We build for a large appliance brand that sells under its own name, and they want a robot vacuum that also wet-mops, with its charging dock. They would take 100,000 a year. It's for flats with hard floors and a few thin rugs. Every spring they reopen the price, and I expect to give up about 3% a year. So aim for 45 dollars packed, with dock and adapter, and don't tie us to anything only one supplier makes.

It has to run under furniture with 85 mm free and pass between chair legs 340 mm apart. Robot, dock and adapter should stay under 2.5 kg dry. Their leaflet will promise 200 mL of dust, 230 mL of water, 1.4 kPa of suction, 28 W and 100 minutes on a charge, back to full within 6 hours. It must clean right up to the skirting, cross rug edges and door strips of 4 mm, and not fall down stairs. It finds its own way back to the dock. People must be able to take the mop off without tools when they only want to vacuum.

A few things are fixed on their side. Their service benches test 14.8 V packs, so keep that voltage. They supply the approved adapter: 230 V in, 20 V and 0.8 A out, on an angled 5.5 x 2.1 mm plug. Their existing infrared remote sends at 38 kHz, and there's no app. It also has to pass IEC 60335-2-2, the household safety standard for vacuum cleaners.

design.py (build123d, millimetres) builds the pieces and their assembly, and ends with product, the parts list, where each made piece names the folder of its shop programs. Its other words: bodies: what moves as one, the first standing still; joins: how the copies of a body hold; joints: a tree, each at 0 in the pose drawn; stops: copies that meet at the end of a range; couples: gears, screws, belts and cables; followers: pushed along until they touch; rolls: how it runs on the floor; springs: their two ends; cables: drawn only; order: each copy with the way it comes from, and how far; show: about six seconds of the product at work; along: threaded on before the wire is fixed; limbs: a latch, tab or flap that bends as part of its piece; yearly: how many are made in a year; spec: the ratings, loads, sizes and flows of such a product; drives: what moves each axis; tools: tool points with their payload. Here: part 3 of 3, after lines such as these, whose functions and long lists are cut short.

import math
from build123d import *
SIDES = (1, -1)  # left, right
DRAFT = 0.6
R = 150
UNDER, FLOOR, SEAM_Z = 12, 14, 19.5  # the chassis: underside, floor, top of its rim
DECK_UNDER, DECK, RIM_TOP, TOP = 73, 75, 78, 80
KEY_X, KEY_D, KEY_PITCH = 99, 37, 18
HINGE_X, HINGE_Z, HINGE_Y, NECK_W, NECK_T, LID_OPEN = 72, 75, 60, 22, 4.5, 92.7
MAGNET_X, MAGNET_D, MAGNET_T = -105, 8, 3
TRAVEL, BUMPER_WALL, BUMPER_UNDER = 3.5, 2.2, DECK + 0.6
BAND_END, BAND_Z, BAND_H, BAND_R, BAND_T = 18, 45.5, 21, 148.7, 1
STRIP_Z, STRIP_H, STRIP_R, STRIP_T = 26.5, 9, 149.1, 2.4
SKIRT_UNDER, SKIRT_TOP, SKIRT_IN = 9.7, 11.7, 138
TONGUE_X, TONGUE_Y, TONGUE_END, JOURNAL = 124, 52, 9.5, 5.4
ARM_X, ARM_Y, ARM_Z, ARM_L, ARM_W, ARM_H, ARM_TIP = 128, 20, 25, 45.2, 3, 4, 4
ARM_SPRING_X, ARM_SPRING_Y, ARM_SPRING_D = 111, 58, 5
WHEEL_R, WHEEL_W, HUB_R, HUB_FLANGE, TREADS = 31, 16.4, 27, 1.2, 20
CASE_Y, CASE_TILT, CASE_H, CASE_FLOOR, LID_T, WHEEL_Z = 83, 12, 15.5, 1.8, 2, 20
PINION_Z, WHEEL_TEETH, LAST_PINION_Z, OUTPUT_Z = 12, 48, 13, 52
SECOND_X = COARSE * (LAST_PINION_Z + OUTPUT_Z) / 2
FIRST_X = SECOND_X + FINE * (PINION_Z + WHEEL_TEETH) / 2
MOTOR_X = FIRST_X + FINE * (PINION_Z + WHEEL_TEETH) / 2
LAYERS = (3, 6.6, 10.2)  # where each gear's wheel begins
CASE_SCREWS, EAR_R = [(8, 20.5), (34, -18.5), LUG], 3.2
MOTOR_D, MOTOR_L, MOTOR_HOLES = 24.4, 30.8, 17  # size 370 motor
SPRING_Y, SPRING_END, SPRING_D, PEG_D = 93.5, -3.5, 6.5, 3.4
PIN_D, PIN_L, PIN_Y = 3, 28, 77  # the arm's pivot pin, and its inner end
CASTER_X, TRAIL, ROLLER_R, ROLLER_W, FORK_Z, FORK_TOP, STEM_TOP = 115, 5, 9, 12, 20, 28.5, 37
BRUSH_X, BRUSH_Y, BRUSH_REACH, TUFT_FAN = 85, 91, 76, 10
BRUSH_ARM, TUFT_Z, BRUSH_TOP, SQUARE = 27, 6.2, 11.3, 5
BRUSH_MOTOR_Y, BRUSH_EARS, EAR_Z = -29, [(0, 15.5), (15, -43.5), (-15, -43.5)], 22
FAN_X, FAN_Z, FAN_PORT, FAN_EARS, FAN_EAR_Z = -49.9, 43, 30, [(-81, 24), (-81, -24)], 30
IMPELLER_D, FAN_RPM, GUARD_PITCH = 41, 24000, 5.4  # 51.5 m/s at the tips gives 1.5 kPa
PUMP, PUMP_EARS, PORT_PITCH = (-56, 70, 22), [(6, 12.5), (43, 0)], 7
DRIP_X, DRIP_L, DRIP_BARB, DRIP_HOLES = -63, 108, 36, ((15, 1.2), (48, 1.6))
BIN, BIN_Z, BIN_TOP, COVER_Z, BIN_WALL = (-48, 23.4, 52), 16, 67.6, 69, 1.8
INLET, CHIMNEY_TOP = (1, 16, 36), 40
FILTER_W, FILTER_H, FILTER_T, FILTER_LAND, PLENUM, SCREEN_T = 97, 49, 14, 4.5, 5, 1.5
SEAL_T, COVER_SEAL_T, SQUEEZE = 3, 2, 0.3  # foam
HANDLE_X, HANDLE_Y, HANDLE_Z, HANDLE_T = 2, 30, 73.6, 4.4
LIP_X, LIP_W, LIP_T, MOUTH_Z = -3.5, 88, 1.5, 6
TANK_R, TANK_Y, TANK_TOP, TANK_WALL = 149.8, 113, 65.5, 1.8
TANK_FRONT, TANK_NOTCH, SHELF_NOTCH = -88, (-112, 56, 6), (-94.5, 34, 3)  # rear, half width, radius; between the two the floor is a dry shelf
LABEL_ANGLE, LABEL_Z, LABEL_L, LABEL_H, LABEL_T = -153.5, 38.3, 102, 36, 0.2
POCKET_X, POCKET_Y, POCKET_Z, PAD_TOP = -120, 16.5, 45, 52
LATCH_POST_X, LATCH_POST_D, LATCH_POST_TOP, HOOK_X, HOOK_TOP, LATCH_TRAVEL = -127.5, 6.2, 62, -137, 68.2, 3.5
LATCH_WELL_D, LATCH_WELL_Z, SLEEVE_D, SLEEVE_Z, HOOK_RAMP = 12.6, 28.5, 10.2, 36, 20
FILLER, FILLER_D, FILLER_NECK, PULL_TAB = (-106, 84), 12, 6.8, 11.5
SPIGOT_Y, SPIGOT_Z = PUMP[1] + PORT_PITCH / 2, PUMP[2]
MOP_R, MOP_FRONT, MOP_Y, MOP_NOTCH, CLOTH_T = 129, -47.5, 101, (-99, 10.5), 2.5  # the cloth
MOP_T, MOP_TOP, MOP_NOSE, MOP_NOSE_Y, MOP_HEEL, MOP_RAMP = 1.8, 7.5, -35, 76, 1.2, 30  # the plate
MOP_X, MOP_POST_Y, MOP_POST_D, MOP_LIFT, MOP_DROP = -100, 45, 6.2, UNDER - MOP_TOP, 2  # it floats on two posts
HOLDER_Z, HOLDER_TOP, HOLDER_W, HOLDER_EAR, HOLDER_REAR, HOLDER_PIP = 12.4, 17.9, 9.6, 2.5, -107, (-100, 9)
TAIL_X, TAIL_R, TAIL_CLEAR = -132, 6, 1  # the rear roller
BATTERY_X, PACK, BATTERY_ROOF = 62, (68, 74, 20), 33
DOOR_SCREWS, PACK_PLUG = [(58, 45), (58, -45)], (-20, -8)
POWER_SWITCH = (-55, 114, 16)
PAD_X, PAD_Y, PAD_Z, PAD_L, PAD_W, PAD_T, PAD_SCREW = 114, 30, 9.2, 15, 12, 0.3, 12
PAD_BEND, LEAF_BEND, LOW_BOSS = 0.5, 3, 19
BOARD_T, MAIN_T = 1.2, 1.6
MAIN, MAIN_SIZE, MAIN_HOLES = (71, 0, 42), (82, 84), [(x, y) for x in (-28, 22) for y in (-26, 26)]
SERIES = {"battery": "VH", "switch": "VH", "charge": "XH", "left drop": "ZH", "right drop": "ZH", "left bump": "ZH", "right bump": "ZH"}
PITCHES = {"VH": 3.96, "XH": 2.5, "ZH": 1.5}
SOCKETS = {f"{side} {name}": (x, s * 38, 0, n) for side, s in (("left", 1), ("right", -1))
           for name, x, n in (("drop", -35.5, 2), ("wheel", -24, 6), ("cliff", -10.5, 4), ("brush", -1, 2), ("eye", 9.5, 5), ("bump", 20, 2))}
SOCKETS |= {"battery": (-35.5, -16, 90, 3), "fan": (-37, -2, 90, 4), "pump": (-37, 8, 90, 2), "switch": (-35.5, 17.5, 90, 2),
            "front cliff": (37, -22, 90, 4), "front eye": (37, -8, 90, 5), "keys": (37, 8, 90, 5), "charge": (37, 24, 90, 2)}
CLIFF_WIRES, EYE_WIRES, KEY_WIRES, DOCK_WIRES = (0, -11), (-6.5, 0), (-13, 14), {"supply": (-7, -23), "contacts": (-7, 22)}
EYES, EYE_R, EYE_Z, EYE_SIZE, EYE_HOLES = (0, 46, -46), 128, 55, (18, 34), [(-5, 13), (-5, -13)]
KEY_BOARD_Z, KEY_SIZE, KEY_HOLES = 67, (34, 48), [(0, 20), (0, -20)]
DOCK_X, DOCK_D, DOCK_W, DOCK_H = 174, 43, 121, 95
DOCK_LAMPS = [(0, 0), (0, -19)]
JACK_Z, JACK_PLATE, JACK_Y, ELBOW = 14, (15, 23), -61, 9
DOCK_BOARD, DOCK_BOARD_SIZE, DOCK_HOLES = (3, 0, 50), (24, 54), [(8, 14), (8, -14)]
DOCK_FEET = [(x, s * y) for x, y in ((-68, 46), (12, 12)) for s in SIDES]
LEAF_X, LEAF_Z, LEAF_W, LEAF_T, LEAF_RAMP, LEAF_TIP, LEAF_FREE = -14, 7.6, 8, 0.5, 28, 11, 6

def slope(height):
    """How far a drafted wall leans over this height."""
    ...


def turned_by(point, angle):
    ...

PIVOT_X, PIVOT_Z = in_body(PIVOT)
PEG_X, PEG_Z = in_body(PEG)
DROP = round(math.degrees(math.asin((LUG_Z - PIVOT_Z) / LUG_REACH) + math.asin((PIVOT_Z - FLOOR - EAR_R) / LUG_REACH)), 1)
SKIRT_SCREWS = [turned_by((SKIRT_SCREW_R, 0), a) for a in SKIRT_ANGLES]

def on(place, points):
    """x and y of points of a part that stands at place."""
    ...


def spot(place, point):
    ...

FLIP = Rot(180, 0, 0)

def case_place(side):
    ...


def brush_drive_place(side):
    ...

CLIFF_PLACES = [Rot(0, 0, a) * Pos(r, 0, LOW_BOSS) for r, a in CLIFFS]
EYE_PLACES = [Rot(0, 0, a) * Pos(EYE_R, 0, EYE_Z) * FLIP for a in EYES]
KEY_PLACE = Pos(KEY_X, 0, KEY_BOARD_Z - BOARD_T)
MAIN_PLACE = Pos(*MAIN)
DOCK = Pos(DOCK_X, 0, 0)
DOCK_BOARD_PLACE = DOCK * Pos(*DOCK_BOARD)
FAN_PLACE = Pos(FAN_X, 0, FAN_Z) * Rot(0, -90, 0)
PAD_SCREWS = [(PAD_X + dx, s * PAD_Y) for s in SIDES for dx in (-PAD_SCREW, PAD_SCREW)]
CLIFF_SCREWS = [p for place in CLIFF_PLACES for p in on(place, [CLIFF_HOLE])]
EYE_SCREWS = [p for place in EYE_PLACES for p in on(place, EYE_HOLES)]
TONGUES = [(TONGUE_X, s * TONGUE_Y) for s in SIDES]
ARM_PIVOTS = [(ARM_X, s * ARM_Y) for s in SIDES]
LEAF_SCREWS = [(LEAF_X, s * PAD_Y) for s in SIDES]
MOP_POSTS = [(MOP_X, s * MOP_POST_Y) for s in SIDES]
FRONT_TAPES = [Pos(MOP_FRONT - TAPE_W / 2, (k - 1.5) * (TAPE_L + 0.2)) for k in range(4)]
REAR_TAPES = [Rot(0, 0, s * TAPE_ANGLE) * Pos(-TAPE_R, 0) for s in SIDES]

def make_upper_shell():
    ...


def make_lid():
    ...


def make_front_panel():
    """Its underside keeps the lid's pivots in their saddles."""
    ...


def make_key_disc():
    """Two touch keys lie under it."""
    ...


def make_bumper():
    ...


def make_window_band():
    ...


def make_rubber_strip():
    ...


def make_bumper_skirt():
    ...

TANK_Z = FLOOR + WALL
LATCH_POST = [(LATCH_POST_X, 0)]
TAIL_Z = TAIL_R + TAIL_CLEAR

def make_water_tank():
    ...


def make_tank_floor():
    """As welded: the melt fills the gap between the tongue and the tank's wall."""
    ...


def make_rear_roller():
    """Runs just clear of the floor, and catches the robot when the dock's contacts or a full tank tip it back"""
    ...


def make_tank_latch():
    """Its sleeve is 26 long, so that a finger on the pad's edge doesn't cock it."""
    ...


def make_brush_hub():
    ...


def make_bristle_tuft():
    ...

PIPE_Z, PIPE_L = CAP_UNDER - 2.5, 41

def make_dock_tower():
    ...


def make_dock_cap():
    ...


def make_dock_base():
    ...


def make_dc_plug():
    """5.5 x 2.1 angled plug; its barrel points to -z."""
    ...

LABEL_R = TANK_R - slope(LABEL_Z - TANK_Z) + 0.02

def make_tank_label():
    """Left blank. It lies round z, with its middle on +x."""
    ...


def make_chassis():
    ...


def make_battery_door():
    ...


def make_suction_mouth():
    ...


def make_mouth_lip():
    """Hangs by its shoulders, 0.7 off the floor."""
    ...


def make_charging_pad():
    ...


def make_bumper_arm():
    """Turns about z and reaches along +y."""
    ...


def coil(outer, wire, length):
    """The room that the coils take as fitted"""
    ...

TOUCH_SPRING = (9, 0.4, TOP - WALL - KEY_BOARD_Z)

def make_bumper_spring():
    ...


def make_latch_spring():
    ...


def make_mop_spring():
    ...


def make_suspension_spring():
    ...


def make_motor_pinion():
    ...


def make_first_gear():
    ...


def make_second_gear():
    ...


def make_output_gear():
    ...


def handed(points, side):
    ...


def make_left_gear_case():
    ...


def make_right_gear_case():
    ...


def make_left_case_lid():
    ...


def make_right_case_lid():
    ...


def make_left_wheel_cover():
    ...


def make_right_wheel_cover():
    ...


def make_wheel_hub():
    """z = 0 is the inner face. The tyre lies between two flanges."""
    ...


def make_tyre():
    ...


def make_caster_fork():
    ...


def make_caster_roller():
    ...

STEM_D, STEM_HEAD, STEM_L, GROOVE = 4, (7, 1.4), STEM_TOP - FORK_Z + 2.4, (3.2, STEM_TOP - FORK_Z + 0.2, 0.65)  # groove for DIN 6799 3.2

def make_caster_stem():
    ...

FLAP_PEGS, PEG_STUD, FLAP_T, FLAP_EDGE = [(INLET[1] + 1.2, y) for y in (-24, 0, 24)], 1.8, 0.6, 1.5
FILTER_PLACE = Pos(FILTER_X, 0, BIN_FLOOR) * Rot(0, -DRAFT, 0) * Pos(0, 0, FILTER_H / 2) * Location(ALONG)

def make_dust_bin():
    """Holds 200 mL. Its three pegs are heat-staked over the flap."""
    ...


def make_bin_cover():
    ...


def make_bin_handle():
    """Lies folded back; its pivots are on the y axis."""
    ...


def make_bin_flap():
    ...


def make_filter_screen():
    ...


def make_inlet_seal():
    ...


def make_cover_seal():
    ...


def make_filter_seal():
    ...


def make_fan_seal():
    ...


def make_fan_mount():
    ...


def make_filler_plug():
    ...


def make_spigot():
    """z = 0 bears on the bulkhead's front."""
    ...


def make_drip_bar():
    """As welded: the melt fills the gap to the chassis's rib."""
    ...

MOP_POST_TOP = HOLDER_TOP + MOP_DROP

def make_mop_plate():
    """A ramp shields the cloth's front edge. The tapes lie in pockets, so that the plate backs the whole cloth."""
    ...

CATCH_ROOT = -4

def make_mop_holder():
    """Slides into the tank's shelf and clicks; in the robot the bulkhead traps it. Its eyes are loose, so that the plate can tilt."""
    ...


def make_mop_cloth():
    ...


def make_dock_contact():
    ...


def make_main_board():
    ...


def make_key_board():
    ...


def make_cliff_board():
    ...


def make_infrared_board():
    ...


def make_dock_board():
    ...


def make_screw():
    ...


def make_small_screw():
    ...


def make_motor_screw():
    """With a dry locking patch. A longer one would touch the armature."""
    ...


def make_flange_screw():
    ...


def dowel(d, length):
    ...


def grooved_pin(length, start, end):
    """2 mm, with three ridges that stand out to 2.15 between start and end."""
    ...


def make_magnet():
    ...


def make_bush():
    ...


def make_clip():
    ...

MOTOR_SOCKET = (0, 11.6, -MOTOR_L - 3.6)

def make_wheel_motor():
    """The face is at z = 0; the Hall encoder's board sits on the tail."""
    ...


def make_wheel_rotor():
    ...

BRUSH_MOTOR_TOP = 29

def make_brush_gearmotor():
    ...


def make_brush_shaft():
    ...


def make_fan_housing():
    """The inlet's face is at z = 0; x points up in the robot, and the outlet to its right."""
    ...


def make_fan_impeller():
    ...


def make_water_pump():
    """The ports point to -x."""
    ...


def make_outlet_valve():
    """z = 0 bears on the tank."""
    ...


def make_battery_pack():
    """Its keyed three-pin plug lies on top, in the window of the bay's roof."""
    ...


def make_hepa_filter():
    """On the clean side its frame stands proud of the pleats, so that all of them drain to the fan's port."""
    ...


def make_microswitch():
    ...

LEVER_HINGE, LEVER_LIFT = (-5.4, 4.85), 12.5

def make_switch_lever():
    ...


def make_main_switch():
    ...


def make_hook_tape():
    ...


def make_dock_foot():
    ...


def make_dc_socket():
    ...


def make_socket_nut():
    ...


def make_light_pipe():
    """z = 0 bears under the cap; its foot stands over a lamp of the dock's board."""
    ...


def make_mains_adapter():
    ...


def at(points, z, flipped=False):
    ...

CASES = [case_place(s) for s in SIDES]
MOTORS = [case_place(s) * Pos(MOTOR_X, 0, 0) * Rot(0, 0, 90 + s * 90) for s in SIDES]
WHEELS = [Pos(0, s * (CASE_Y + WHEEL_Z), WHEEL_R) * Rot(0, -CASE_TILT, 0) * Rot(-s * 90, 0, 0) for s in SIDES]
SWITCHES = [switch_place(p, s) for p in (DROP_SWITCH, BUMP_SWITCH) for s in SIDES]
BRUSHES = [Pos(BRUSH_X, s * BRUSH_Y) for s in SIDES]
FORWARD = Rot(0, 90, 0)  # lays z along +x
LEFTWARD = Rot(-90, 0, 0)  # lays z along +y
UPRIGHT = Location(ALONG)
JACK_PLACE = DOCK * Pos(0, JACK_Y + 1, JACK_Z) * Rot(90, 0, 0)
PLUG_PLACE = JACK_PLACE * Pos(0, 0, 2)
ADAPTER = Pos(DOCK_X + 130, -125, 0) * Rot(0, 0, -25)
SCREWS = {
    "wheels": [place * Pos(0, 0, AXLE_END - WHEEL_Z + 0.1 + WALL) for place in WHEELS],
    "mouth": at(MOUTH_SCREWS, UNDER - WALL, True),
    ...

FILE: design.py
SMALL_SCREWS = {
    "left case": [case_place(1) * place for place in at(handed(CASE_SCREWS, 1), CASE_H + LID_T)],
    "right case": [case_place(-1) * place for place in at(handed(CASE_SCREWS, -1), CASE_H + LID_T)],
    "pads": at(PAD_SCREWS, LOW_BOSS + PAD_T),
    "cliff boards": at(CLIFF_SCREWS, LOW_BOSS + BOARD_T),
    "main board": at(on(MAIN_PLACE, MAIN_HOLES), MAIN[2] + MAIN_T),
    "key board": at(on(KEY_PLACE, KEY_HOLES), KEY_BOARD_Z - BOARD_T, True),
    "infrared boards": at(EYE_SCREWS, EYE_Z - BOARD_T, True),
    "skirt": at(SKIRT_SCREWS, SEAM_Z - 1.5, True),
    "brushes": [place * Pos(0, 0, TUFT_Z - 0.2) * FLIP for place in BRUSHES],
    "dock contacts": [DOCK * place for place in at(LEAF_SCREWS, LEAF_Z + LEAF_T)],
    "dock board": [DOCK_BOARD_PLACE * place for place in at(DOCK_HOLES, MAIN_T)],
}
FLANGE_SCREWS = {
    "arms": at(ARM_PIVOTS, ARM_Z + ARM_H / 2 + 0.3),
    "tongues": at(TONGUES, TONGUE_END, True),
    "latch": at(LATCH_POST, LATCH_POST_TOP),
    "mop": at(MOP_POSTS, MOP_POST_TOP),
}


def copies(piece, places):
    return [place * piece for place in places]


def all_of(screws):
    return [place for places in screws.values() for place in places]


if __name__ == "__main__":
    assembly = Compound(children=[
        Pos() * make_chassis(),  # Chassis-1
        Pos() * make_upper_shell(),  # Upper shell-1
        Pos() * make_lid(),  # Lid-1
        Pos() * make_front_panel(),  # Front panel-1
        Pos(KEY_X, 0, DECK) * make_key_disc(),  # Key disc-1
        *copies(make_magnet(), [Pos(MAGNET_X, 0, DECK - MAGNET_T), Pos(MAGNET_X, 0, DECK + 0.1)]),  # Lid magnet
        Pos() * make_bumper(),  # Bumper-1
        Pos(0, 0, BAND_Z) * make_window_band(),  # Window band-1
        Pos(0, 0, STRIP_Z) * make_rubber_strip(),  # Rubber strip-1
        Pos() * make_bumper_skirt(),  # Bumper skirt-1
        *copies(make_bumper_arm(), [Pos(*ARM_PIVOTS[0], ARM_Z), Pos(*ARM_PIVOTS[1], ARM_Z) * FLIP]),  # Bumper arm
        *copies(make_bumper_spring(), [Pos(ARM_SPRING_X, s * ARM_SPRING_Y, ARM_Z) * FORWARD for s in SIDES]),  # Bumper spring
        *copies(make_microswitch(), SWITCHES),  # Microswitch
        *copies(make_switch_lever(), SWITCHES),  # Microswitch lever
        CASES[0] * make_left_gear_case(),  # Left gear case-1
        CASES[1] * make_right_gear_case(),  # Right gear case-1
        CASES[0] * make_left_case_lid(),  # Left case lid-1
        CASES[1] * make_right_case_lid(),  # Right case lid-1
        Pos() * make_left_wheel_cover(),  # Left wheel cover-1
        Pos() * make_right_wheel_cover(),  # Right wheel cover-1
        *copies(make_wheel_motor(), MOTORS),  # Wheel motor
        *copies(make_wheel_rotor(), MOTORS),  # Wheel motor rotor
        *copies(make_motor_screw(), [place * Pos(0, s * MOTOR_HOLES / 2, CASE_FLOOR) for place in MOTORS for s in SIDES]),  # Motor screw
        *copies(make_motor_pinion(), [place * Pos(MOTOR_X, 0, LAYERS[0] - 0.7) for place in CASES]),  # Motor pinion
        *copies(make_first_gear(), [place * Pos(FIRST_X, 0, LAYERS[0]) for place in CASES]),  # First gear
        *copies(make_second_gear(), [place * Pos(SECOND_X, 0, LAYERS[1]) for place in CASES]),  # Second gear
        *copies(make_output_gear(), CASES),  # Output gear
        *copies(dowel(2, 16), [place * Pos(x, 0, z) for place in CASES for x, z in ((FIRST_X, -0.3), (SECOND_X, 1.6))]),  # Gear pin
        *copies(make_bush(), [place * Pos(0, 0, CASE_H + 0.1) for place in CASES]),  # Wheel bush
        *copies(make_wheel_hub(), WHEELS),  # Wheel hub
        *copies(make_tyre(), [place * Pos(0, 0, HUB_FLANGE) for place in WHEELS]),  # Tyre
        *copies(dowel(PIN_D, PIN_L), [Pos(PIVOT_X, s * PIN_Y, PIVOT_Z) * Rot(-s * 90, 0, 0) for s in SIDES]),  # Pivot pin
        *copies(make_suspension_spring(), [Pos(SPRING_END, s * SPRING_Y, PEG_Z) * FORWARD for s in SIDES]),  # Suspension spring
        Pos(CASTER_X, 0, 0) * make_caster_fork(),  # Caster fork-1
        Pos(CASTER_X - TRAIL, 0, ROLLER_R) * LEFTWARD * make_caster_roller(),  # Caster roller-1
        Pos(CASTER_X - TRAIL, -9, ROLLER_R) * LEFTWARD * grooved_pin(18, 6, 12),  # Caster axle-1
        Pos(CASTER_X, 0, FORK_Z) * make_caster_stem(),  # Caster stem-1
        Pos(CASTER_X, 0, FORK_Z + GROOVE[1] + 0.025) * make_clip(),  # Caster clip-1
        *copies(make_brush_gearmotor(), [brush_drive_place(s) for s in SIDES]),  # Brush gearmotor
        *copies(make_brush_shaft(), [brush_drive_place(s) for s in SIDES]),  # Brush gearmotor shaft
        *copies(make_brush_hub(), BRUSHES),  # Brush hub
        *copies(make_bristle_tuft(), [place * Rot(0, 0, a) for place in BRUSHES for a in (0, 120, 240)]),  # Bristle tuft
        FAN_PLACE * make_fan_housing(),  # Suction fan-1
        FAN_PLACE * make_fan_impeller(),  # Suction fan impeller-1
        Pos(FAN_X, 0, FAN_Z) * FORWARD * make_fan_seal(),  # Fan seal-1
        *copies(make_fan_mount(), at(FAN_EARS, FAN_EAR_Z)),  # Fan mount
        Pos() * make_suction_mouth(),  # Suction mouth-1
        Pos(LIP_X - LIP_T / 2, 0, 0) * UPRIGHT * make_mouth_lip(),  # Mouth lip-1
        Pos(0, 0, FLOOR) * make_inlet_seal(),  # Inlet seal-1
        Pos() * make_dust_bin(),  # Dust bin-1
        Pos() * make_bin_cover(),  # Bin cover-1
        Pos(HANDLE_X, 0, HANDLE_Z) * make_bin_handle(),  # Bin handle-1
        *copies(grooved_pin(8, 4.5, 7.6), [Pos(HANDLE_X, s * (HANDLE_Y - 2), HANDLE_Z) * Rot(-s * 90, 0, 0) for s in SIDES]),  # Handle pin
        Pos(0, 0, CHIMNEY_TOP) * make_bin_flap(),  # Bin flap-1
        Pos(0, 0, COVER_Z - COVER_SEAL_T) * make_cover_seal(),  # Cover seal-1
        FILTER_PLACE * Pos(0, 0, FILTER_T) * make_filter_screen(),  # Filter screen-1
        FILTER_PLACE * make_hepa_filter(),  # HEPA filter-1
        FILTER_PLACE * Pos(0, 0, -SEAL_T) * make_filter_seal(),  # Filter seal-1
        Pos() * make_water_tank(),  # Water tank-1
        Pos() * make_tank_floor(),  # Tank floor-1
        Rot(0, 0, LABEL_ANGLE) * Pos(LABEL_R, 0, LABEL_Z) * Rot(0, -DRAFT, 0) * Pos(-LABEL_R, 0, 0) * make_tank_label(),  # Tank label-1
        Pos() * make_tank_latch(),  # Tank latch-1
        Pos(LATCH_POST_X, 0, LATCH_WELL_Z) * make_latch_spring(),  # Latch spring-1
        Pos(*FILLER, TANK_TOP) * make_filler_plug(),  # Filler plug-1
        Pos(TANK_FRONT - 0.05, SPIGOT_Y, SPIGOT_Z) * FORWARD * make_outlet_valve(),  # Outlet valve-1
        Pos(TANK_FRONT + 3.85, SPIGOT_Y, SPIGOT_Z) * FORWARD * make_spigot(),  # Spigot-1
        Pos(*PUMP) * make_water_pump(),  # Water pump-1
        Pos(DRIP_X, 0, FLOOR) * make_drip_bar(),  # Drip bar-1
        Pos() * make_mop_plate(),  # Mop plate-1
        Pos() * make_mop_holder(),  # Mop holder-1
        *copies(make_mop_spring(), at(MOP_POSTS, CLOTH_T + MOP_T)),  # Mop spring
        Pos(TAIL_X, 0, TAIL_Z) * LEFTWARD * make_rear_roller(),  # Rear roller-1
        Pos(TAIL_X, -9, TAIL_Z) * LEFTWARD * grooved_pin(18, 6, 12),  # Caster axle-2
        *copies(make_hook_tape(), [Pos(0, 0, CLOTH_T) * place for place in FRONT_TAPES + REAR_TAPES]),  # Hook and loop tape
        Pos() * make_mop_cloth(),  # Mop cloth-1
        Pos(BATTERY_X, 0, UNDER + 0.8) * make_battery_pack(),  # Battery pack-1
        Pos() * make_battery_door(),  # Battery door-1
        Pos(*POWER_SWITCH) * FLIP * make_main_switch(),  # Main switch-1
        *copies(make_charging_pad(), [Pos(PAD_X, s * PAD_Y, PAD_Z) for s in SIDES]),  # Charging pad
        MAIN_PLACE * make_main_board(),  # Main board-1
        KEY_PLACE * make_key_board(),  # Key board-1
        *copies(coil(*TOUCH_SPRING), [Pos(KEY_X + s * KEY_PITCH / 2, 0, KEY_BOARD_Z) for s in SIDES]),  # Touch spring
        *copies(make_cliff_board(), CLIFF_PLACES),  # Cliff sensor board
        *copies(make_infrared_board(), EYE_PLACES),  # Infrared sensor board
        DOCK * make_dock_base(),  # Dock base-1
        DOCK * make_dock_tower(),  # Dock tower-1
        DOCK * make_dock_cap(),  # Dock cap-1
        *copies(make_dock_contact(), [DOCK * place for place in at(LEAF_SCREWS, LEAF_Z)]),  # Dock contact
        DOCK_BOARD_PLACE * make_dock_board(),  # Dock board-1
        *copies(make_light_pipe(), [DOCK * place for place in at(DOCK_LAMPS, PIPE_Z)]),  # Light pipe
        *copies(make_dock_foot(), [DOCK * place for place in at(DOCK_FEET, 0)]),  # Dock foot
        JACK_PLACE * make_dc_socket(),  # DC socket-1
        JACK_PLACE * Pos(0, 0, -5.9) * make_socket_nut(),  # Socket nut-1
        PLUG_PLACE * make_dc_plug(),  # DC plug-1
        ADAPTER * make_mains_adapter(),  # Mains adapter-1
        *copies(make_screw(), all_of(SCREWS)),  # Screw
        *copies(make_small_screw(), all_of(SMALL_SCREWS)),  # Small screw
        *copies(make_flange_screw(), all_of(FLANGE_SCREWS)),  # Flange screw
    ])


# The product

WHITE, BLACK, DARK, BLUE = "#f4f4f4 plastic", "#121212 plastic", "#3c3c3e plastic", "#4c4a80 plastic"
UP, DOWN, AHEAD, BACK = [0, 0, 1], [0, 0, -1], [1, 0, 0], [-1, 0, 0]
BACK_OFF, TANK_OUT, MOP_OFF, CATCH_LIFT = 260, 60, 24, 4.8

CORES = ((-1, "red"), (1, "black"))
HANDS = [("left", 1, 1), ("right", -1, 2)]  # name, side, number of the copy


def screws(*what):
    """The names of the screws that hold these things."""
    names = []
    for piece, table in (("Screw", SCREWS), ("Small screw", SMALL_SCREWS), ("Flange screw", FLANGE_SCREWS)):
        keys = [key for key, places in table.items() for _ in places]
        names += [f"{piece}-{k + 1}" for k, key in enumerate(keys) if key in what]
    return names


def numbered(piece, *numbers):
    return [f"{piece}-{n}" for n in numbers]


def made(name, material, finish, **more):
    return {name: {"folder": name.lower().replace(" ", "_"), "material": material, "finish": finish, **more}}


def bought(name, what, material, finish, grams, **more):
    return {name: {"bought": what, "material": material, "finish": finish, "grams": grams, **more}}


def put(names, way, travel, **more):
    return {"put": [names] if isinstance(names, str) else names, "from": way, "travel": travel, **more}


def group(name, first, *steps):
    return {"group": name, "steps": [{"put": [first] if isinstance(first, str) else first}, *steps]}


def hinge(name, on_body, moves, place, axis, **more):
    return {"name": name, "type": "hinge", "on": on_body, "moves": moves, "at": list(place), "axis": axis, **more}


def slide(name, on_body, moves, place, axis, travel, **more):
    return {"name": name, "type": "slide", "on": on_body, "moves": moves, "at": list(place), "axis": axis, "range": [0, travel], **more}


def cable(d, colour, start_way, points, end_way, end_body="chassis", start_body="chassis"):
    """Its last two points ride on the body where it ends."""
    ways = [start_way, *([b[k] - a[k] for k in range(3)] for a, b in zip(points, points[2:])), end_way]
    bodies = [start_body] * (len(points) - 2) + [end_body] * 2
    return {"d": d, "finish": colour, "through": [[body, list(p), [round(v / math.hypot(*w), 3) for v in w]] for body, p, w in zip(bodies, points, ways)]}


def lead(socket, k, d, colour, points, end_way, end_body="chassis", side=1):
    """One half (k = 1 or -1) of a lead from its plug on the main board; the halves lie side by side. side mirrors its way, but not its end."""
    x, y, turn, count = SOCKETS[socket]
    dx, dy = turned_by((k, 0), turn)
    reach = (count - 1) * PITCHES[SERIES[socket]] / 2 if socket in SERIES else count / 2
    start = spot(MAIN_PLACE, (x + dx * reach, y + dy * reach, MAIN_T + 0.5))
    way = [(x + dx * d / 2, side * y + dy * d / 2, z + k * d / 3) for x, y, z in points[:-1]]
    return cable(d, f"{colour} plastic", UP, [start, (*start[:2], start[2] + 7), *way, points[-1]], end_way, end_body)


def dock_wire(d, colour, start_way, points, end_way):
    return cable(d, f"{colour} plastic", start_way, points, end_way, "dock", "dock")


def wire_hole(place, row, dx, dy, z):
    return spot(place, (row[0] + dx, row[1] + dy, z))


def wheel_arm_steps(hand, s, n):
    out, case, lid = [0, s, 0], f"{hand.title()} gear case-1", f"{hand.title()} case lid-1"
    return group(f"{hand} arm", case,
                 put([f"Wheel motor-{n}", f"Wheel motor rotor-{n}"], [0, -s, 0], 12),
                 put(numbered("Motor screw", 2 * n - 1, 2 * n), out, 25),
                 put(f"Motor pinion-{n}", out, 20),
                 put(numbered("Gear pin", 2 * n - 1, 2 * n), out, 25),
                 put(f"First gear-{n}", out, 20), put(f"Second gear-{n}", out, 20), put(f"Output gear-{n}", out, 20),
                 group(f"{hand} lid", lid, put(f"Wheel bush-{n}", [0, -s, 0], 16)), put(f"@{hand} lid", out, 25),
                 put(screws(f"{hand} case"), out, 25),
                 group(f"{hand} wheel", f"Wheel hub-{n}", put(f"Tyre-{n}", [0, -s, 0], 20)), put(f"@{hand} wheel", out, 20),
                 put(screws("wheels")[n - 1], out, 15))


WHEEL_MOTOR = "brushed DC motor 370, 12 V, 5800 rpm, with knurled shaft, suppression capacitors and Hall encoder"
BRUSH_MOTOR = "side brush DC gear motor 40:1, 12 V, 150 rpm, with suppression capacitors"
FAN = f"brushless suction fan motor 14.4 V 15 W, {FAN_RPM} rpm, 1.5 kPa, with driver, Hall sensor and inlet guard"
SWITCH = "subminiature microswitch with lever, 13 x 6, 3 A, operating position 6.8 +-0.8 mm"
TAPES = numbered("Hook and loop tape", *range(1, 7))
DOCK_COPIES = ["Dock base-1", "Dock tower-1", "Dock cap-1", "Dock board-1", "DC socket-1", "Socket nut-1", "DC plug-1", "Mains adapter-1", *numbered("Dock contact", 1, 2),
               *numbered("Light pipe", 1, 2), *numbered("Dock foot", 1, 2, 3, 4), *screws("dock", "dock contacts", "dock board")]

product = {
    "name": "Robot vacuum and mop with charging dock",
    "yearly": 100000,
    "pieces": {
        **made("Chassis", "ABS", "#262626 plastic"), **made("Upper shell", "ABS", WHITE), **made("Lid", "ABS", WHITE), **made("Front panel", "ABS", WHITE),
        **made("Key disc", "PC", "#dcdcdc plastic"), **made("Bumper", "ABS", WHITE), **made("Bumper skirt", "ABS", DARK),
        # The PC of window band and dock tower is dyed to pass infrared; their finishes give only what the eye sees
        **made("Window band", "PC", "#68686c plastic"), **made("Rubber strip", "TPE", "#555557 rubber"),
        **made("Bumper arm", "acetal (POM)", BLACK), **made("Bumper spring", "spring steel", "steel"),
        **made("Left gear case", "acetal (POM)", DARK), **made("Right gear case", "acetal (POM)", DARK), **made("Left case lid", "ABS", DARK), **made("Right case lid", "ABS", DARK),
        **made("Left wheel cover", "ABS", BLACK), **made("Right wheel cover", "ABS", BLACK),
        **made("Motor pinion", "acetal (POM)", WHITE), **made("First gear", "PA6", "#e8e0c8 plastic"), **made("Second gear", "acetal (POM)", WHITE), **made("Output gear", "PA6", "#e8e0c8 plastic"),
        **made("Wheel hub", "ABS", BLACK), **made("Tyre", "TPE", "#4a4a4a rubber"), **made("Suspension spring", "spring steel", "steel"),
        **made("Caster fork", "acetal (POM)", BLACK), **made("Caster roller", "PA6", WHITE), **made("Caster stem", "cold-heading steel C10C", "zinc steel"),
        **made("Brush hub", "PP", BLACK), **made("Fan seal", "foam", "dark grey foam"), **made("Fan mount", "rubber", "black rubber"),
        **made("Suction mouth", "ABS", DARK), **made("Mouth lip", "silicone", "grey rubber"), **made("Inlet seal", "foam", "dark grey foam"),
        **made("Cover seal", "foam", "dark grey foam"), **made("Filter seal", "foam", "dark grey foam"),
        **made("Dust bin", "ABS", "clear", set=True), **made("Bin cover", "ABS", "clear"), **made("Bin handle", "ABS", "#e0b820 plastic"),
        **made("Bin flap", "silicone", "grey rubber", flexible=True), **made("Filter screen", "PP", WHITE),
        **made("Water tank", "PC", BLUE), **made("Tank floor", "PC", BLUE, set=True), **made("Tank label", "PET", "#dcdce6 plastic", flexible=True),
        **made("Tank latch", "acetal (POM)", "#22242c plastic"), **made("Latch spring", "stainless steel 304", "stainless steel"),
        **made("Filler plug", "silicone", "grey rubber"), **made("Spigot", "ABS", WHITE),
        **made("Drip bar", "ABS", BLACK, set=True), **made("Mop plate", "ABS", DARK), **made("Mop cloth", "fabric", "#b8c4d8 fabric"),
        **made("Mop holder", "acetal (POM)", DARK), **made("Mop spring", "stainless steel 304", "stainless steel"), **made("Rear roller", "acetal (POM)", BLACK),
        **made("Battery door", "ABS", "#262626 plastic"), **made("Charging pad", "brass C260", "nickel"),
        **made("Main board", "FR4", "green"), **made("Key board", "FR4", "green"), **made("Cliff sensor board", "FR4", "green"),
        **made("Infrared sensor board", "FR4", "green"), **made("Dock board", "FR4", "green"),
        **made("Dock base", "ABS", BLACK), **made("Dock tower", "PC", "#0a0a0a plastic"), **made("Dock cap", "ABS", "#2e2e2e plastic"),
        **made("Dock contact", "phosphor bronze", "nickel", flexible=True),
        "Screw": {"bought": "TAPPING 2.9x9.5"}, "Small screw": {"bought": "TAPPING 2.2x6.5"}, "Motor screw": {"bought": "ISO7045 M3x4"},
        "Gear pin": {"bought": "ISO2338 2x16"}, "Pivot pin": {"bought": f"ISO2338 {PIN_D}x{PIN_L}"},
        "Caster clip": {"bought": "DIN6799 3.2"}, "Lid magnet": {"bought": "MAGNET 8x3"},
        "DC socket": {"bought": "JACK 5.5x2.1", "finish": "black plastic"}, "Socket nut": {"bought": "ISO4035 M8x1"}, "Main switch": {"bought": "SWITCH rocker"},
        **bought("Flange screw", "flange-head tapping screw 2.9 x 9.5", "steel", "zinc steel", 0.9, threads=[{"male": True, "d": 2.9, "pitch": -1.3, "from": [0, 0, 0], "to": [0, 0, -9.5]}]),
        **bought("Caster axle", "grooved pin 2 x 18, centre grooved, steel, ISO 8742", "mild steel", "zinc steel", 0.45),
        **bought("Handle pin", "grooved pin 2 x 8, half length grooved, steel, ISO 8745", "mild steel", "zinc steel", 0.2),
        **bought("Outlet valve", "silicone duckbill valve, grommet type, for an 8 mm hole and a 4 mm probe", "silicone", "grey rubber", 0.3),
        **bought("Wheel bush", "sintered bronze bush 8 x 12 x 8", "sintered bronze", "bronze", 3.3),
        **bought("Wheel motor", WHEEL_MOTOR, "steel", "zinc steel", 40, threads=[{"male": False, "d": 3, "pitch": 0.5, "from": [0, s * MOTOR_HOLES / 2, 0], "to": [0, s * MOTOR_HOLES / 2, -3]} for s in SIDES]),
        **bought("Wheel motor rotor", WHEEL_MOTOR, "steel", "steel", 20),
        **bought("Brush gearmotor", BRUSH_MOTOR, "steel", "light grey plastic", 58), **bought("Brush gearmotor shaft", BRUSH_MOTOR, "acetal (POM)", "white plastic", 2),
        **bought("Bristle tuft", "bundle of nylon 612 brush filaments, cut to length", "PA6", "#3a3a3a plastic", 0.3, flexible=True),
        **bought("Suction fan", FAN, "PC-ABS", "grey plastic", 72), **bought("Suction fan impeller", FAN, "PC", "white plastic", 24),
        **bought("Water pump", "micro diaphragm water pump 12 V 1 W", "ABS", "white plastic", 16),
        **bought("HEPA filter", "pleated HEPA filter element H11 in an ABS frame", "ABS", "white plastic", 16),
        **bought("Battery pack", "lithium-ion battery pack, four 18650 cells, 14.8 V 3.4 Ah, with protection board and thermistor", "PVC", "blue plastic", 200),
        **bought("Microswitch", SWITCH, "PBT-GF30", "black plastic", 0.5), **bought("Microswitch lever", SWITCH, "stainless spring steel 301", "stainless steel", 0.1),
        **bought("Touch spring", "touch key sensing spring 9 x 12", "spring steel", "nickel", 0.3),
        **bought("Hook and loop tape", "low-profile hook and loop tape 10 x 46, 2 thick when closed, hook side self-adhesive", "fabric", "black fabric", 0.3),
        **bought("Light pipe", "rigid light pipe 3 x 41, rear mounting", "PC", "clear", 0.4),
        **bought("Dock foot", "self-adhesive rubber pad 10 x 0.8", "rubber", "black rubber", 0.1),
        **bought("DC plug", "angled DC plug 5.5 x 2.1, moulded on the adapter's lead", "PVC", "black plastic", 4),
        **bought("Mains adapter", "plug-in power supply 230 V to 20 V, 0.8 A, 16 W, double insulated", "PC-ABS V0", "black plastic", 70),
    },
    "bodies": {
        "chassis": ["Chassis-1"],
        "lid": ["Lid-1", "Lid magnet-2"],
        "bumper": ["Bumper-1", "Window band-1", "Rubber strip-1", "Bumper skirt-1", *screws("skirt")],
        "caster": ["Caster fork-1", "Caster stem-1", "Caster clip-1"],
        "caster roller": ["Caster roller-1", "Caster axle-1"],
        "impeller": ["Suction fan impeller-1"],
        "bin": ["Dust bin-1", "Bin cover-1", "Cover seal-1", "Bin flap-1", "Filter screen-1", "HEPA filter-1", "Filter seal-1", *numbered("Handle pin", 1, 2)],
        "handle": ["Bin handle-1"],
        "tank": ["Water tank-1", "Tank floor-1", "Tank label-1", "Latch spring-1", "Filler plug-1", "Outlet valve-1", *screws("latch")],
        "rear roller": ["Rear roller-1", "Caster axle-2"],
        "mop holder": ["Mop holder-1"],
        "mop": ["Mop plate-1", "Mop cloth-1", *numbered("Mop spring", 1, 2), *TAPES, *screws("mop")],
        "latch": ["Tank latch-1"],
        "dock": DOCK_COPIES,
        **{f"{hand} {body}": names for hand, s, n in HANDS for body, names in {
            "arm": [f"{hand.title()} gear case-1", f"{hand.title()} case lid-1", f"Wheel motor-{n}", f"Wheel bush-{n}", *numbered("Motor screw", 2 * n - 1, 2 * n), *numbered("Gear pin", 2 * n - 1, 2 * n), *screws(f"{hand} case")],
            "wheel": [f"Output gear-{n}", f"Wheel hub-{n}", f"Tyre-{n}", screws("wheels")[n - 1]],
            "second gear": [f"Second gear-{n}"],
            "first gear": [f"First gear-{n}"],
            "rotor": [f"Wheel motor rotor-{n}", f"Motor pinion-{n}"],
            "brush": [f"Brush gearmotor shaft-{n}", f"Brush hub-{n}", *numbered("Bristle tuft", 3 * n - 2, 3 * n - 1, 3 * n), screws("brushes")[n - 1]],
            "bumper arm": [f"Bumper arm-{n}"],
            "drop lever": [f"Microswitch lever-{n}"],
            "bump lever": [f"Microswitch lever-{n + 2}"],
        }.items()},
    },
    "joins": [
        ["Lid magnet-1", "Upper shell-1", "glue"], ["Lid magnet-2", "Lid-1", "glue"],
        ["Window band-1", "Bumper-1", "glue"], ["Rubber strip-1", "Bumper-1", "glue"],  # acrylic tape; the strip is primed
        ["Caster stem-1", "Caster fork-1", "press"], ["Caster axle-1", "Caster roller-1", "press"], ["Caster axle-2", "Rear roller-1", "press"],
        ["Fan seal-1", "Suction fan-1", "glue"], ["Inlet seal-1", "Chassis-1", "glue"],
        ["Bin cover-1", "Dust bin-1", "snap"], ["Dust bin-1", "Bin flap-1", "stake"], ["Cover seal-1", "Bin cover-1", "glue"], ["Filter seal-1", "HEPA filter-1", "glue"],
        ["Tank floor-1", "Water tank-1", "weld"], ["Tank label-1", "Water tank-1", "glue"], ["Filler plug-1", "Water tank-1", "snap"], ["Outlet valve-1", "Water tank-1", "snap"],
        ["Spigot-1", "Chassis-1", "glue"], ["Drip bar-1", "Chassis-1", "weld"], ["Main switch-1", "Chassis-1", "snap"],
        ["DC plug-1", "DC socket-1", "press"],  # only the socket's contact spring holds it, and it pulls out by hand
        # Each tape is two halves, the hooks stuck to the plate and the loops sewn to the cloth, which peels off for washing
        *([tape, other, how] for tape in TAPES for other, how in (("Mop plate-1", "glue"), ("Mop cloth-1", "sew"))),
        *([name, "Chassis-1", "glue"] for name in numbered("Microswitch", 1, 2, 3, 4)),
        *([name, "Dock base-1", "glue"] for name in numbered("Dock foot", 1, 2, 3, 4)),
        *(join for hand, s, n in HANDS for join in (
            [f"Motor pinion-{n}", f"Wheel motor rotor-{n}", "press"], [f"Wheel bush-{n}", f"{hand.title()} case lid-1", "press"], [f"Tyre-{n}", f"Wheel hub-{n}", "press"],
            *([pin, f"{hand.title()} gear case-1", "press"] for pin in numbered("Gear pin", 2 * n - 1, 2 * n)),
            *([tuft, f"Brush hub-{n}", "overmould"] for tuft in numbered("Bristle tuft", 3 * n - 2, 3 * n - 1, 3 * n)),
            [f"Handle pin-{n}", "Bin cover-1", "press"], [f"Touch spring-{n}", "Key board-1", "solder"], [f"Light pipe-{n}", "Dock cap-1", "glue"])),
    ],
    "joints": [
        *(joint for hand, s, n in HANDS for joint in (
            hinge(f"{hand} suspension", "chassis", f"{hand} arm", (PIVOT_X, s * SPRING_Y, PIVOT_Z), [0, -1, 0], range=[0, DROP], lifted=True),
            *(hinge(f"{hand} {name}", f"{hand} arm", f"{hand} {name}", spot(case_place(s), (x, 0, z)), [0, 1, 0])
              for name, x, z in (("wheel", 0, WHEEL_Z), ("second gear", SECOND_X, LAYERS[2]), ("first gear", FIRST_X, LAYERS[1]), ("rotor", MOTOR_X, 0))),
            hinge(f"{hand} brush", "chassis", f"{hand} brush", (BRUSH_X, s * BRUSH_Y, FLOOR), [0, 0, -s]),
            *(hinge(f"{hand} {name} lever", "chassis", f"{hand} {name} lever", spot(SWITCHES[k], (*LEVER_HINGE, 0)), [0, 0, s], range=[0, LEVER_LIFT]) for name, k in (("drop", n - 1), ("bump", n + 1))),
            hinge(f"{hand} bumper arm", "chassis", f"{hand} bumper arm", (ARM_X, s * ARM_Y, ARM_Z), [0, 0, s], range=[-0.5, 5]))),
        hinge("caster swivel", "chassis", "caster", (CASTER_X, 0, FORK_TOP), UP),
        hinge("caster roller", "caster", "caster roller", (CASTER_X - TRAIL, 0, ROLLER_R), [0, 1, 0]),
        hinge("fan", "chassis", "impeller", (FAN_X - 25, 0, FAN_Z), AHEAD),
        slide("bumper", "chassis", "bumper", (TONGUE_X, 0, SKIRT_TOP), BACK, TRAVEL),
        # Two magnets hold the lid shut, and the lid holds the bin down; open, it leans past centre on its stop. The hand only moves them
        hinge("lid", "chassis", "lid", (HINGE_X, 0, HINGE_Z), [0, 1, 0], range=[0, LID_OPEN], holds_by="hand"),
        slide("bin", "chassis", "bin", (HANDLE_X, 0, BIN_Z), UP, 70, comes_out=True, holds_by="hand", after={"lid": LID_OPEN}),
        hinge("bin handle", "bin", "handle", (HANDLE_X, 0, HANDLE_Z), [0, 1, 0], range=[0, 175], after={"lid": LID_OPEN}),
        slide("tank", "chassis", "tank", (TANK_FRONT, 0, FLOOR), BACK, 110, comes_out=True, after={"tank latch": LATCH_TRAVEL}),
        slide("dock", "chassis", "dock", (DOCK_X, 0, 0), AHEAD, BACK_OFF, loose=True),
        slide("tank latch", "tank", "latch", (LATCH_POST_X, 0, PAD_TOP), DOWN, LATCH_TRAVEL),
        hinge("rear roller", "tank", "rear roller", (TAIL_X, 0, TAIL_Z), [0, 1, 0]),
        slide("mop holder", "tank", "mop holder", (MOP_X, 0, TANK_Z), AHEAD, MOP_OFF, comes_out=True, after={"tank latch": LATCH_TRAVEL, "tank": TANK_OUT, "mop catch": CATCH_LIFT}),
        slide("mop", "mop holder", "mop", (MOP_X, 0, FLOOR), UP, MOP_LIFT, range=[-MOP_DROP, MOP_LIFT], lifted=True),
    ],
    "stops": [
        *({"joint": f"{hand} suspension", "at": angle, "between": [f"{hand.title()} gear case-1", other]} for hand, s, n in HANDS for angle, other in ((0, f"{hand.title()} wheel cover-1"), (DROP, "Chassis-1"))),
        *({"joint": "bumper", "at": x, "between": ["Bumper skirt-1", "Chassis-1"]} for x in (0, TRAVEL)),
        {"joint": "lid", "at": 0, "between": ["Lid-1", "Upper shell-1"]}, {"joint": "lid", "at": LID_OPEN, "between": ["Lid-1", "Front panel-1"]},
        {"joint": "bin", "at": 0, "between": ["Dust bin-1", "Chassis-1"]}, {"joint": "bin handle", "at": 0, "between": ["Bin handle-1", "Bin cover-1"]},
        {"joint": "tank latch", "at": 0, "between": ["Tank latch-1", *screws("latch")]}, {"joint": "tank latch", "at": LATCH_TRAVEL, "between": ["Tank latch-1", "Water tank-1"]},
        {"joint": "mop holder", "at": 0, "between": ["Mop holder-1", "Tank floor-1"]},
        {"joint": "mop", "at": -MOP_DROP, "between": [screws("mop")[0], "Mop holder-1"]}, {"joint": "mop", "at": MOP_LIFT, "between": ["Mop plate-1", "Chassis-1"]},
    ],
    "couples": [{"follows": f"{hand} {follows}", "drive": f"{hand} {drive}", "ratio": -ratio, "between": [f"{a}-{n}", f"{b}-{n}"]} for hand, s, n in HANDS for follows, drive, ratio, a, b in (
        ("second gear", "wheel", OUTPUT_Z / LAST_PINION_Z, "Second gear", "Output gear"),
        ("first gear", "second gear", WHEEL_TEETH / PINION_Z, "First gear", "Second gear"),
        ("rotor", "first gear", WHEEL_TEETH / PINION_Z, "Motor pinion", "First gear"))],
    "followers": [{"joint": f"{hand} {name}", "between": pair, "toward": -1} for hand, s, n in HANDS for name, pair in (
        ("bumper arm", [f"Bumper arm-{n}", "Bumper-1"]), ("bump lever", [f"Microswitch lever-{n + 2}", f"Bumper arm-{n}"]), ("drop lever", [f"Microswitch lever-{n}", f"Wheel motor-{n}"]))],
    "limbs": [{"name": "bin flap", "of": "Bin flap-1", "box": [[INLET[0] - 3, -R, -1], [INLET[1] - 2, R, 2]], "at": [INLET[1] - 2, 0, CHIMNEY_TOP + FLAP_T], "axis": [0, 1, 0], "range": [0, 70]},
              {"name": "mop catch", "of": "Mop holder-1", "box": [[HOLDER_PIP[0] - 3, CATCH_ROOT + 1, FLOOR], [HOLDER_PIP[0] + 3, HOLDER_PIP[1] + 4, HOLDER_TOP + 1]],
               "at": [HOLDER_PIP[0], CATCH_ROOT + 1, HOLDER_TOP - 0.9], "axis": AHEAD, "range": [0, CATCH_LIFT]}],
    "springs": [
        *({"copy": f"Suspension spring-{n}", "from": ["chassis", [SPRING_END, s * SPRING_Y, PEG_Z]], "to": [f"{hand} arm", [PEG_X - PEG_D / 2, s * SPRING_Y, PEG_Z]]} for hand, s, n in HANDS),
        *({"copy": f"Bumper spring-{n}", "from": ["chassis", [ARM_SPRING_X, s * ARM_SPRING_Y, ARM_Z]], "to": [f"{hand} bumper arm", [ARM_X - ARM_W / 2, s * ARM_SPRING_Y, ARM_Z]]} for hand, s, n in HANDS),
        {"copy": "Latch spring-1", "from": ["tank", [LATCH_POST_X, 0, LATCH_WELL_Z]], "to": ["latch", [LATCH_POST_X, 0, SLEEVE_Z]]},
        *({"copy": f"Mop spring-{n}", "from": ["mop", [*p, CLOTH_T + MOP_T]], "to": ["mop holder", [*p, HOLDER_Z]]} for n, p in enumerate(MOP_POSTS, 1)),
    ],
    "rolls": {"along": AHEAD, "wheels": [["left wheel", "Tyre-1"], ["right wheel", "Tyre-2"], ["caster roller", "Caster roller-1"]]},
    "drives": [
        *({"joint": f"{hand} wheel", "by": [f"Wheel motor-{n}", f"Wheel motor rotor-{n}"], "rated": 0.12, "peak": 0.4, "speed": 540, "brake": False} for hand, s, n in HANDS),
        *({"joint": f"{hand} brush", "by": [f"Brush gearmotor-{n}", f"Brush gearmotor shaft-{n}"], "rated": 0.03, "peak": 0.1, "speed": 900, "brake": False} for hand, s, n in HANDS),
        {"joint": "fan", "by": ["Suction fan-1", "Suction fan impeller-1"], "rated": 0.004, "peak": 0.008, "speed": 6 * FAN_RPM, "brake": False},
    ],
    "tools": [{"on": "Water tank-1", "at": [-117, 0, 36], "payload_kg": 0.26}],  # a full tank
    # Rails. CHARGE: 20 V 0.8 A, adapter > DC socket > dock board > dock contacts > charging pads > "charge" > CN3704 on the main board,
    # which charges by itself: a trickle for a flat pack, then 0.75 A, then 16.8 V, within the limits of the pack's thermistor.
    # PACK: 14.8 V, 1.9 A running and 4 A at peak, battery pack > "battery" > 4 A fuse > "switch" > main switch; both plugs bear 10 A.
    # +3V3: 0.25 A, step-down converter on the main board, fed through diodes from the dock or the pack, whichever is higher.
    # Wheel motors, 0.2 A running and 0.5 A limit: a DRV8870 each, "wheel" leads, which also bring back the Hall encoders.
    # Brush motors, 0.15 A: a MOSFET each with a shared shunt, "brush" leads. Pump, 0.08 A: MOSFET, "pump". Fan, 1 A: own driver, "fan" (supply, PWM, speed).
    # The controller pulses the 12 V motors and the pump, so that they see 12 V at most of the pack's voltage.
    # Controller inputs: "drop" and "bump" microswitches, "cliff" boards, "eye" boards (obstacle pair and 38 kHz receiver), "keys" (touch pads and lamps).
    # There is no stop button: a wheel's drop switch halts the drives, and the main switch cuts the pack off.
    "cables": [
        *(wire for hand, s, n in HANDS for k, colour in CORES for wire in (
            lead(f"{hand} drop", k, 1.1, "white", [(33, 50, 58), (27, 65, 55), (13, 68, 49), (10.5, 68, 41), spot(SWITCHES[n - 1], (2.54 * (k - 1), -5, 0))], AHEAD, side=s),
            lead(f"{hand} wheel", k, 1.8, "yellow", [(50, 33, 59), (55, 24, 60.5), (50, 16, 61), (44, 24, 61), (43, 35, 61), (44.3, 45, 61), spot(MOTORS[n - 1], (3 * k * s, *MOTOR_SOCKET[1:]))], [0.2, 0, -1], f"{hand} arm", s),
            lead(f"{hand} cliff", k, 1.5, "blue", [(62, 42.5, 55), (64, 46.8, 50), (65, 53, 44.5), (65, 66, 43), (69.5, 80, 42), (70, 100, 38), (64, 116, 33), wire_hole(CLIFF_PLACES[n], CLIFF_WIRES, 1.3 * k, 0, BOARD_T)], DOWN, side=s),
            lead(f"{hand} brush", k, 1.2, colour, [(BRUSH_X + 7 * k - 3, 45, 55.5), (BRUSH_X + 8 * k + 1, 53, 48), (BRUSH_X + 10 * k, s * (BRUSH_Y + BRUSH_MOTOR_Y), FLOOR + BRUSH_MOTOR_TOP + 2.5)], [0, s, -0.1], side=s),
            lead(f"{hand} eye", k, 1.6, "green", [(85, 45, 59.5), (101, 52, 59), (101, 62, 55), (88, 66, 52), (80, 76, 49), wire_hole(EYE_PLACES[n], EYE_WIRES, 0, 1.6 * k * s, BOARD_T)], [0.5, s * 0.5, 0.7], side=s),
            lead(f"{hand} bump", k, 1.1, "white", [(96, 43, 55), (104, 46, 46), (105.5, 47.5, 31), spot(SWITCHES[n + 1], (2.54 * (k - 1), -5, 0))], AHEAD, side=s))),
        lead("charge", 1, 1.4, "black", [(114, 26, 55), (118, 29, 45), (116, 30, 28), (PAD_X, PAD_Y, PAD_Z + PAD_T)], DOWN),
        lead("charge", -1, 1.4, "red", [(115, 23, 55), (119, 21, 47), (122, 0, 43), (118, -24, 38), (PAD_X, -PAD_Y, PAD_Z + PAD_T)], DOWN),
        *(wire for k, colour in CORES for wire in (
            lead("front cliff", k, 1.5, "blue", [(115, -23, 56), (124, -21, 46), (135, -14, 33), wire_hole(CLIFF_PLACES[0], CLIFF_WIRES, -1.3 * k, 0, BOARD_T)], DOWN),
            lead("front eye", k, 1.6, "green", [(102, -9, 56), (78, -7, 55.5), (66, -12, 55.5), (78, -16, 55.5), (104, -15, 56.5), (114, -10, 52), (117, -3, 49.5), wire_hole(EYE_PLACES[0], EYE_WIRES, 0, -1.6 * k, BOARD_T)], [0.7, 0, 0.7]),
            lead("keys", k, 1.6, "white", [(101, 6, 56), (70, 3, 55.5), (56, 10, 55.5), (66, 17, 55.5), (80, 15, 55.5), wire_hole(KEY_PLACE, KEY_WIRES, 0, 1.6 * k, 0)], [0.5, 0, 0.9]),
            lead("battery", k, 1.6, colour, [(33, -15, 59), (28.2, -12, 54), (28.2, -11, 42), (35, -12, 37.5), (60, -17, 37.5), (84, -14, 37.5), (88, -3, 37.5), (74, 0, 37.5),
                                             (BATTERY_X + PACK_PLUG[1], 2 * k, UNDER + PACK[2] + 3.8)], BACK),
            lead("fan", k, 1.7, colour, [(35, -12, 62), (34, -52, 63), (20, -65, 63), (-40, -65, 60), (-72, -46, 54), (-82, -27, 45), (2 * k - 83, -15, FAN_Z)], [0, 1, 0]),
            lead("pump", k, 1.2, colour, [(33, 25, 61), (32, 54, 62), (18, 63, 60), (1, 64, 46), (-10, 67, 35), (PUMP[0] + 38, 69 + 2 * k, 26.5)], [-0.6, 0, -0.8]),
            lead("switch", k, 1.5, "red", [(36 + k, 32, 63), (35 + k, 56, 65), (18, 70, 65), (-38, 73, 62), (-54 + 2 * k, 98, 52), (POWER_SWITCH[0] + 3.5 * k, POWER_SWITCH[1], POWER_SWITCH[2] + 17)], DOWN))),
        # silicone hoses 2.5 x 4: spigot to pump, pump to drip bar
        cable(4, "clear", AHEAD, [(TANK_FRONT + 11, SPIGOT_Y, SPIGOT_Z), (PUMP[0] - 4, SPIGOT_Y, SPIGOT_Z)], AHEAD),
        cable(4, "clear", BACK, [(PUMP[0] - 4, PUMP[1] - PORT_PITCH / 2, PUMP[2]), (-74, 62, 24), (-79, 51, 34), (-75, 40, 43), (-65, DRIP_BARB, 38), (DRIP_X, DRIP_BARB, FLOOR + 9)], DOWN),
        # dock
        dock_wire(2.6, "black", AHEAD, [spot(PLUG_PLACE, (25, 0, ELBOW - 2)), (DOCK_X + 50, -77, 11), (DOCK_X + 85, -96, 6), spot(ADAPTER, (-10, 0, 14))], [0.9, -0.42, 0]),
        *(dock_wire(1.4, colour, [-0.6, 0.3, 0.7], [spot(JACK_PLACE, (-2.2, 1.2 * k, -12.5)), (DOCK_X - 9 + k, -42, 25 - k), (DOCK_X - 8 + k, -29, 35),
                                                   wire_hole(DOCK_BOARD_PLACE, DOCK_WIRES["supply"], 1.27 * k, 0, 0)], UP) for k, colour in CORES),
        *(dock_wire(1.4, colour, DOWN, [wire_hole(DOCK_BOARD_PLACE, DOCK_WIRES["contacts"], 1.27 * s, 0, 0), *way, spot(DOCK, (LEAF_X + 4.5, s * PAD_Y, LEAF_Z + LEAF_T))], DOWN)
          for s, colour, way in ((1, "black", [(DOCK_X - 7, 26, 22)]), (-1, "red", [(DOCK_X - 2, 22.5, 37), (DOCK_X + 12, 21.5, 31), (DOCK_X + 17, 12, 28), (DOCK_X + 17, -12, 25), (DOCK_X + 11, -22, 22), (DOCK_X - 6, -26, 17)]))),
    ],
    "order": [
        {"put": ["Chassis-1"]},
        put("Drip bar-1", UP, 60), put("Inlet seal-1", UP, 60), put("Main switch-1", DOWN, 30),
        {"put": ["Spigot-1"], "path": [[13, 0, 0], [0, 0, 60]]},
        put(numbered("Charging pad", 1, 2), UP, 60), put(screws("pads"), UP, 60),
        group("caster", "Caster fork-1", put("Caster stem-1", DOWN, 40), put("Caster roller-1", DOWN, 20), put("Caster axle-1", [0, 1, 0], 25)),
        put("@caster", DOWN, 35), {"put": ["Caster clip-1"], "path": [[-6, 0, 0], [0, 0, 40]]},
        group("mouth", "Suction mouth-1", put("Mouth lip-1", UP, 15)), put("@mouth", DOWN, 15), put(screws("mouth"), DOWN, 15),
        *(put([f"Microswitch-{n}", f"Microswitch lever-{n}"], UP, 50) for n in (1, 2, 3, 4)),
        *(step for hand, s, n in HANDS for step in (
            wheel_arm_steps(hand, s, n), put(f"@{hand} arm", UP, 75), {"put": [f"Pivot pin-{n}"], "path": [[0, s * 24, 0], [0, 0, 60]]}, put(f"{hand.title()} wheel cover-1", UP, 60))),
        put(screws("wheel covers"), DOWN, 15), put(numbered("Suspension spring", 1, 2), UP, 20),
        put(numbered("Cliff sensor board", 1, 2, 3), UP, 55), put(screws("cliff boards"), UP, 55),
        *(put([f"Brush gearmotor-{n}", f"Brush gearmotor shaft-{n}"], UP, 65) for n in (1, 2)), put(screws("brush drives"), UP, 55),
        put("Water pump-1", UP, 60), put(screws("pump"), UP, 55),
        put(numbered("Fan mount", 1, 2), UP, 45),
        group("fan", ["Suction fan-1", "Suction fan impeller-1"], put("Fan seal-1", AHEAD, 10)), put("@fan", UP, 55), put(screws("fan"), UP, 50),
        *(step for hand, s, n in HANDS for step in (group(f"{hand} bumper arm", f"Bumper arm-{n}", put(f"Bumper spring-{n}", BACK, 10)), put(f"@{hand} bumper arm", UP, 50))),
        put(screws("arms"), UP, 50), put("Main board-1", UP, 30), put(screws("main board"), UP, 35),
        group("bin", "Dust bin-1", put("Bin flap-1", UP, 30), put("Filter screen-1", UP, 50),
              group("filter", "HEPA filter-1", put("Filter seal-1", BACK, 10)), put("@filter", [-slope(1), 0, 1], 50),
              group("bin cover", "Bin cover-1", put("Cover seal-1", DOWN, 15), put("Bin handle-1", UP, 10), *(put(f"Handle pin-{n}", [0, s, 0], 30) for hand, s, n in HANDS)), put("@bin cover", UP, 15)),
        put("@bin", UP, 65),
        group("tank", "Water tank-1", put("Tank floor-1", DOWN, 15), put("Outlet valve-1", AHEAD, 10), put("Filler plug-1", UP, 10),
              put("Tank label-1", [*turned_by((1, 0), LABEL_ANGLE), 0], 15), put("Latch spring-1", UP, 25), put("Tank latch-1", UP, 25), put(screws("latch"), UP, 25),
              put("Rear roller-1", DOWN, 15), put("Caster axle-2", [0, 1, 0], 25),
              group("mop", "Mop plate-1", put(numbered("Mop spring", 1, 2), UP, 20), put("Mop holder-1", UP, 15), put(screws("mop"), UP, 15), put(TAPES[::2], DOWN, 5), put(TAPES[1::2], DOWN, 5), put("Mop cloth-1", DOWN, 5)),
              {"put": ["@mop"], "path": [[MOP_OFF, 0, 0], [0, 0, -25]]}),
        put("@tank", BACK, 110),
        group("top", "Upper shell-1", put("Lid magnet-1", UP, 10), group("lid", "Lid-1", put("Lid magnet-2", DOWN, 25)), put("@lid", UP, 25),
              put("Key disc-1", UP, 10), put("Front panel-1", UP, 15), put(screws("panel"), DOWN, 60),
              group("keys", "Key board-1", put(numbered("Touch spring", 1, 2), UP, 5)), put("@keys", DOWN, 60), put(screws("key board"), DOWN, 55),
              put(numbered("Infrared sensor board", 1, 2, 3), DOWN, 40), put(screws("infrared boards"), DOWN, 45)),
        put("@top", UP, 55), put(screws("shell"), DOWN, 70),
        group("bumper", "Bumper-1", put("Window band-1", AHEAD, 135), put("Rubber strip-1", AHEAD, 135)), put("@bumper", AHEAD, 150),
        put("Bumper skirt-1", DOWN, 22), put(screws("skirt", "tongues"), DOWN, 28),
        put("Battery pack-1", DOWN, 35), put("Battery door-1", DOWN, 15), put(screws("door"), DOWN, 22),
        *(step for hand, s, n in HANDS for step in (
            group(f"{hand} brush", f"Brush hub-{n}", *(put(f"Bristle tuft-{3 * n - 2 + k}", [*turned_by((1, 0), 120 * k), 0], 12) for k in range(3))), put(f"@{hand} brush", DOWN, 15))),
        put(screws("brushes"), DOWN, 15),
        group("dock", "Dock base-1", put(numbered("Dock foot", 1, 2, 3, 4), DOWN, 5), put(numbered("Dock contact", 1, 2), UP, 70), put(screws("dock contacts"), UP, 75),
              {"put": ["Socket nut-1"], "path": [[0, 0, 70]]}, put("DC socket-1", [0, -1, 0], 20), put("Dock board-1", UP, 45), put(screws("dock board"), UP, 50), put("Dock tower-1", UP, 75),
              group("dock cap", "Dock cap-1", put(numbered("Light pipe", 1, 2), DOWN, 25)), put("@dock cap", UP, 45), put(screws("dock"), DOWN, 90), put("DC plug-1", [0, -1, 0], 15)),
        put("@dock", AHEAD, 80), put("Mains adapter-1", UP, 10),
    ],
    "show": [
        {"move": {"roll": -BACK_OFF, "dock": BACK_OFF, "fan": 1800}, "seconds": 1.3},
        {"move": {"roll": -120, "dock": 120, "left brush": 1440, "right brush": 1440, "fan": 7200}, "seconds": 2, "steady": True},
        {"move": {"bumper": TRAVEL, "mop": MOP_LIFT}, "seconds": 0.3}, {"move": {"bumper": 0, "mop": 0}, "seconds": 0.3},
        {"move": {"lid": LID_OPEN, "tank latch": LATCH_TRAVEL}, "seconds": 1},
        {"move": {"bin handle": 90, "bin": 55, "tank": TANK_OUT}, "seconds": 1},
        {"move": {"mop catch": CATCH_LIFT}, "seconds": 0.1}, {"move": {"mop holder": MOP_OFF}, "seconds": 0.4},
    ],
    "spec": {"grams": 2210, "volts": 14.8, "watts": 28, "run_hours": 1.67, "flows": [
        {"of": "air", "bar": 0.014, "in": [sum(INLET[:2]) / 2, 0, FLOOR], "out": spot(FAN_PLACE, (-15.5, -38, 10.5)), "open": {"bin flap": 60}, "bore": 1.2},
        {"of": "water", "bar": 0.004, "in": [TANK_FRONT - 15, SPIGOT_Y + 10, SPIGOT_Z], "out": [TANK_FRONT + 10, SPIGOT_Y, SPIGOT_Z], "bore": 1},
    ]},
}
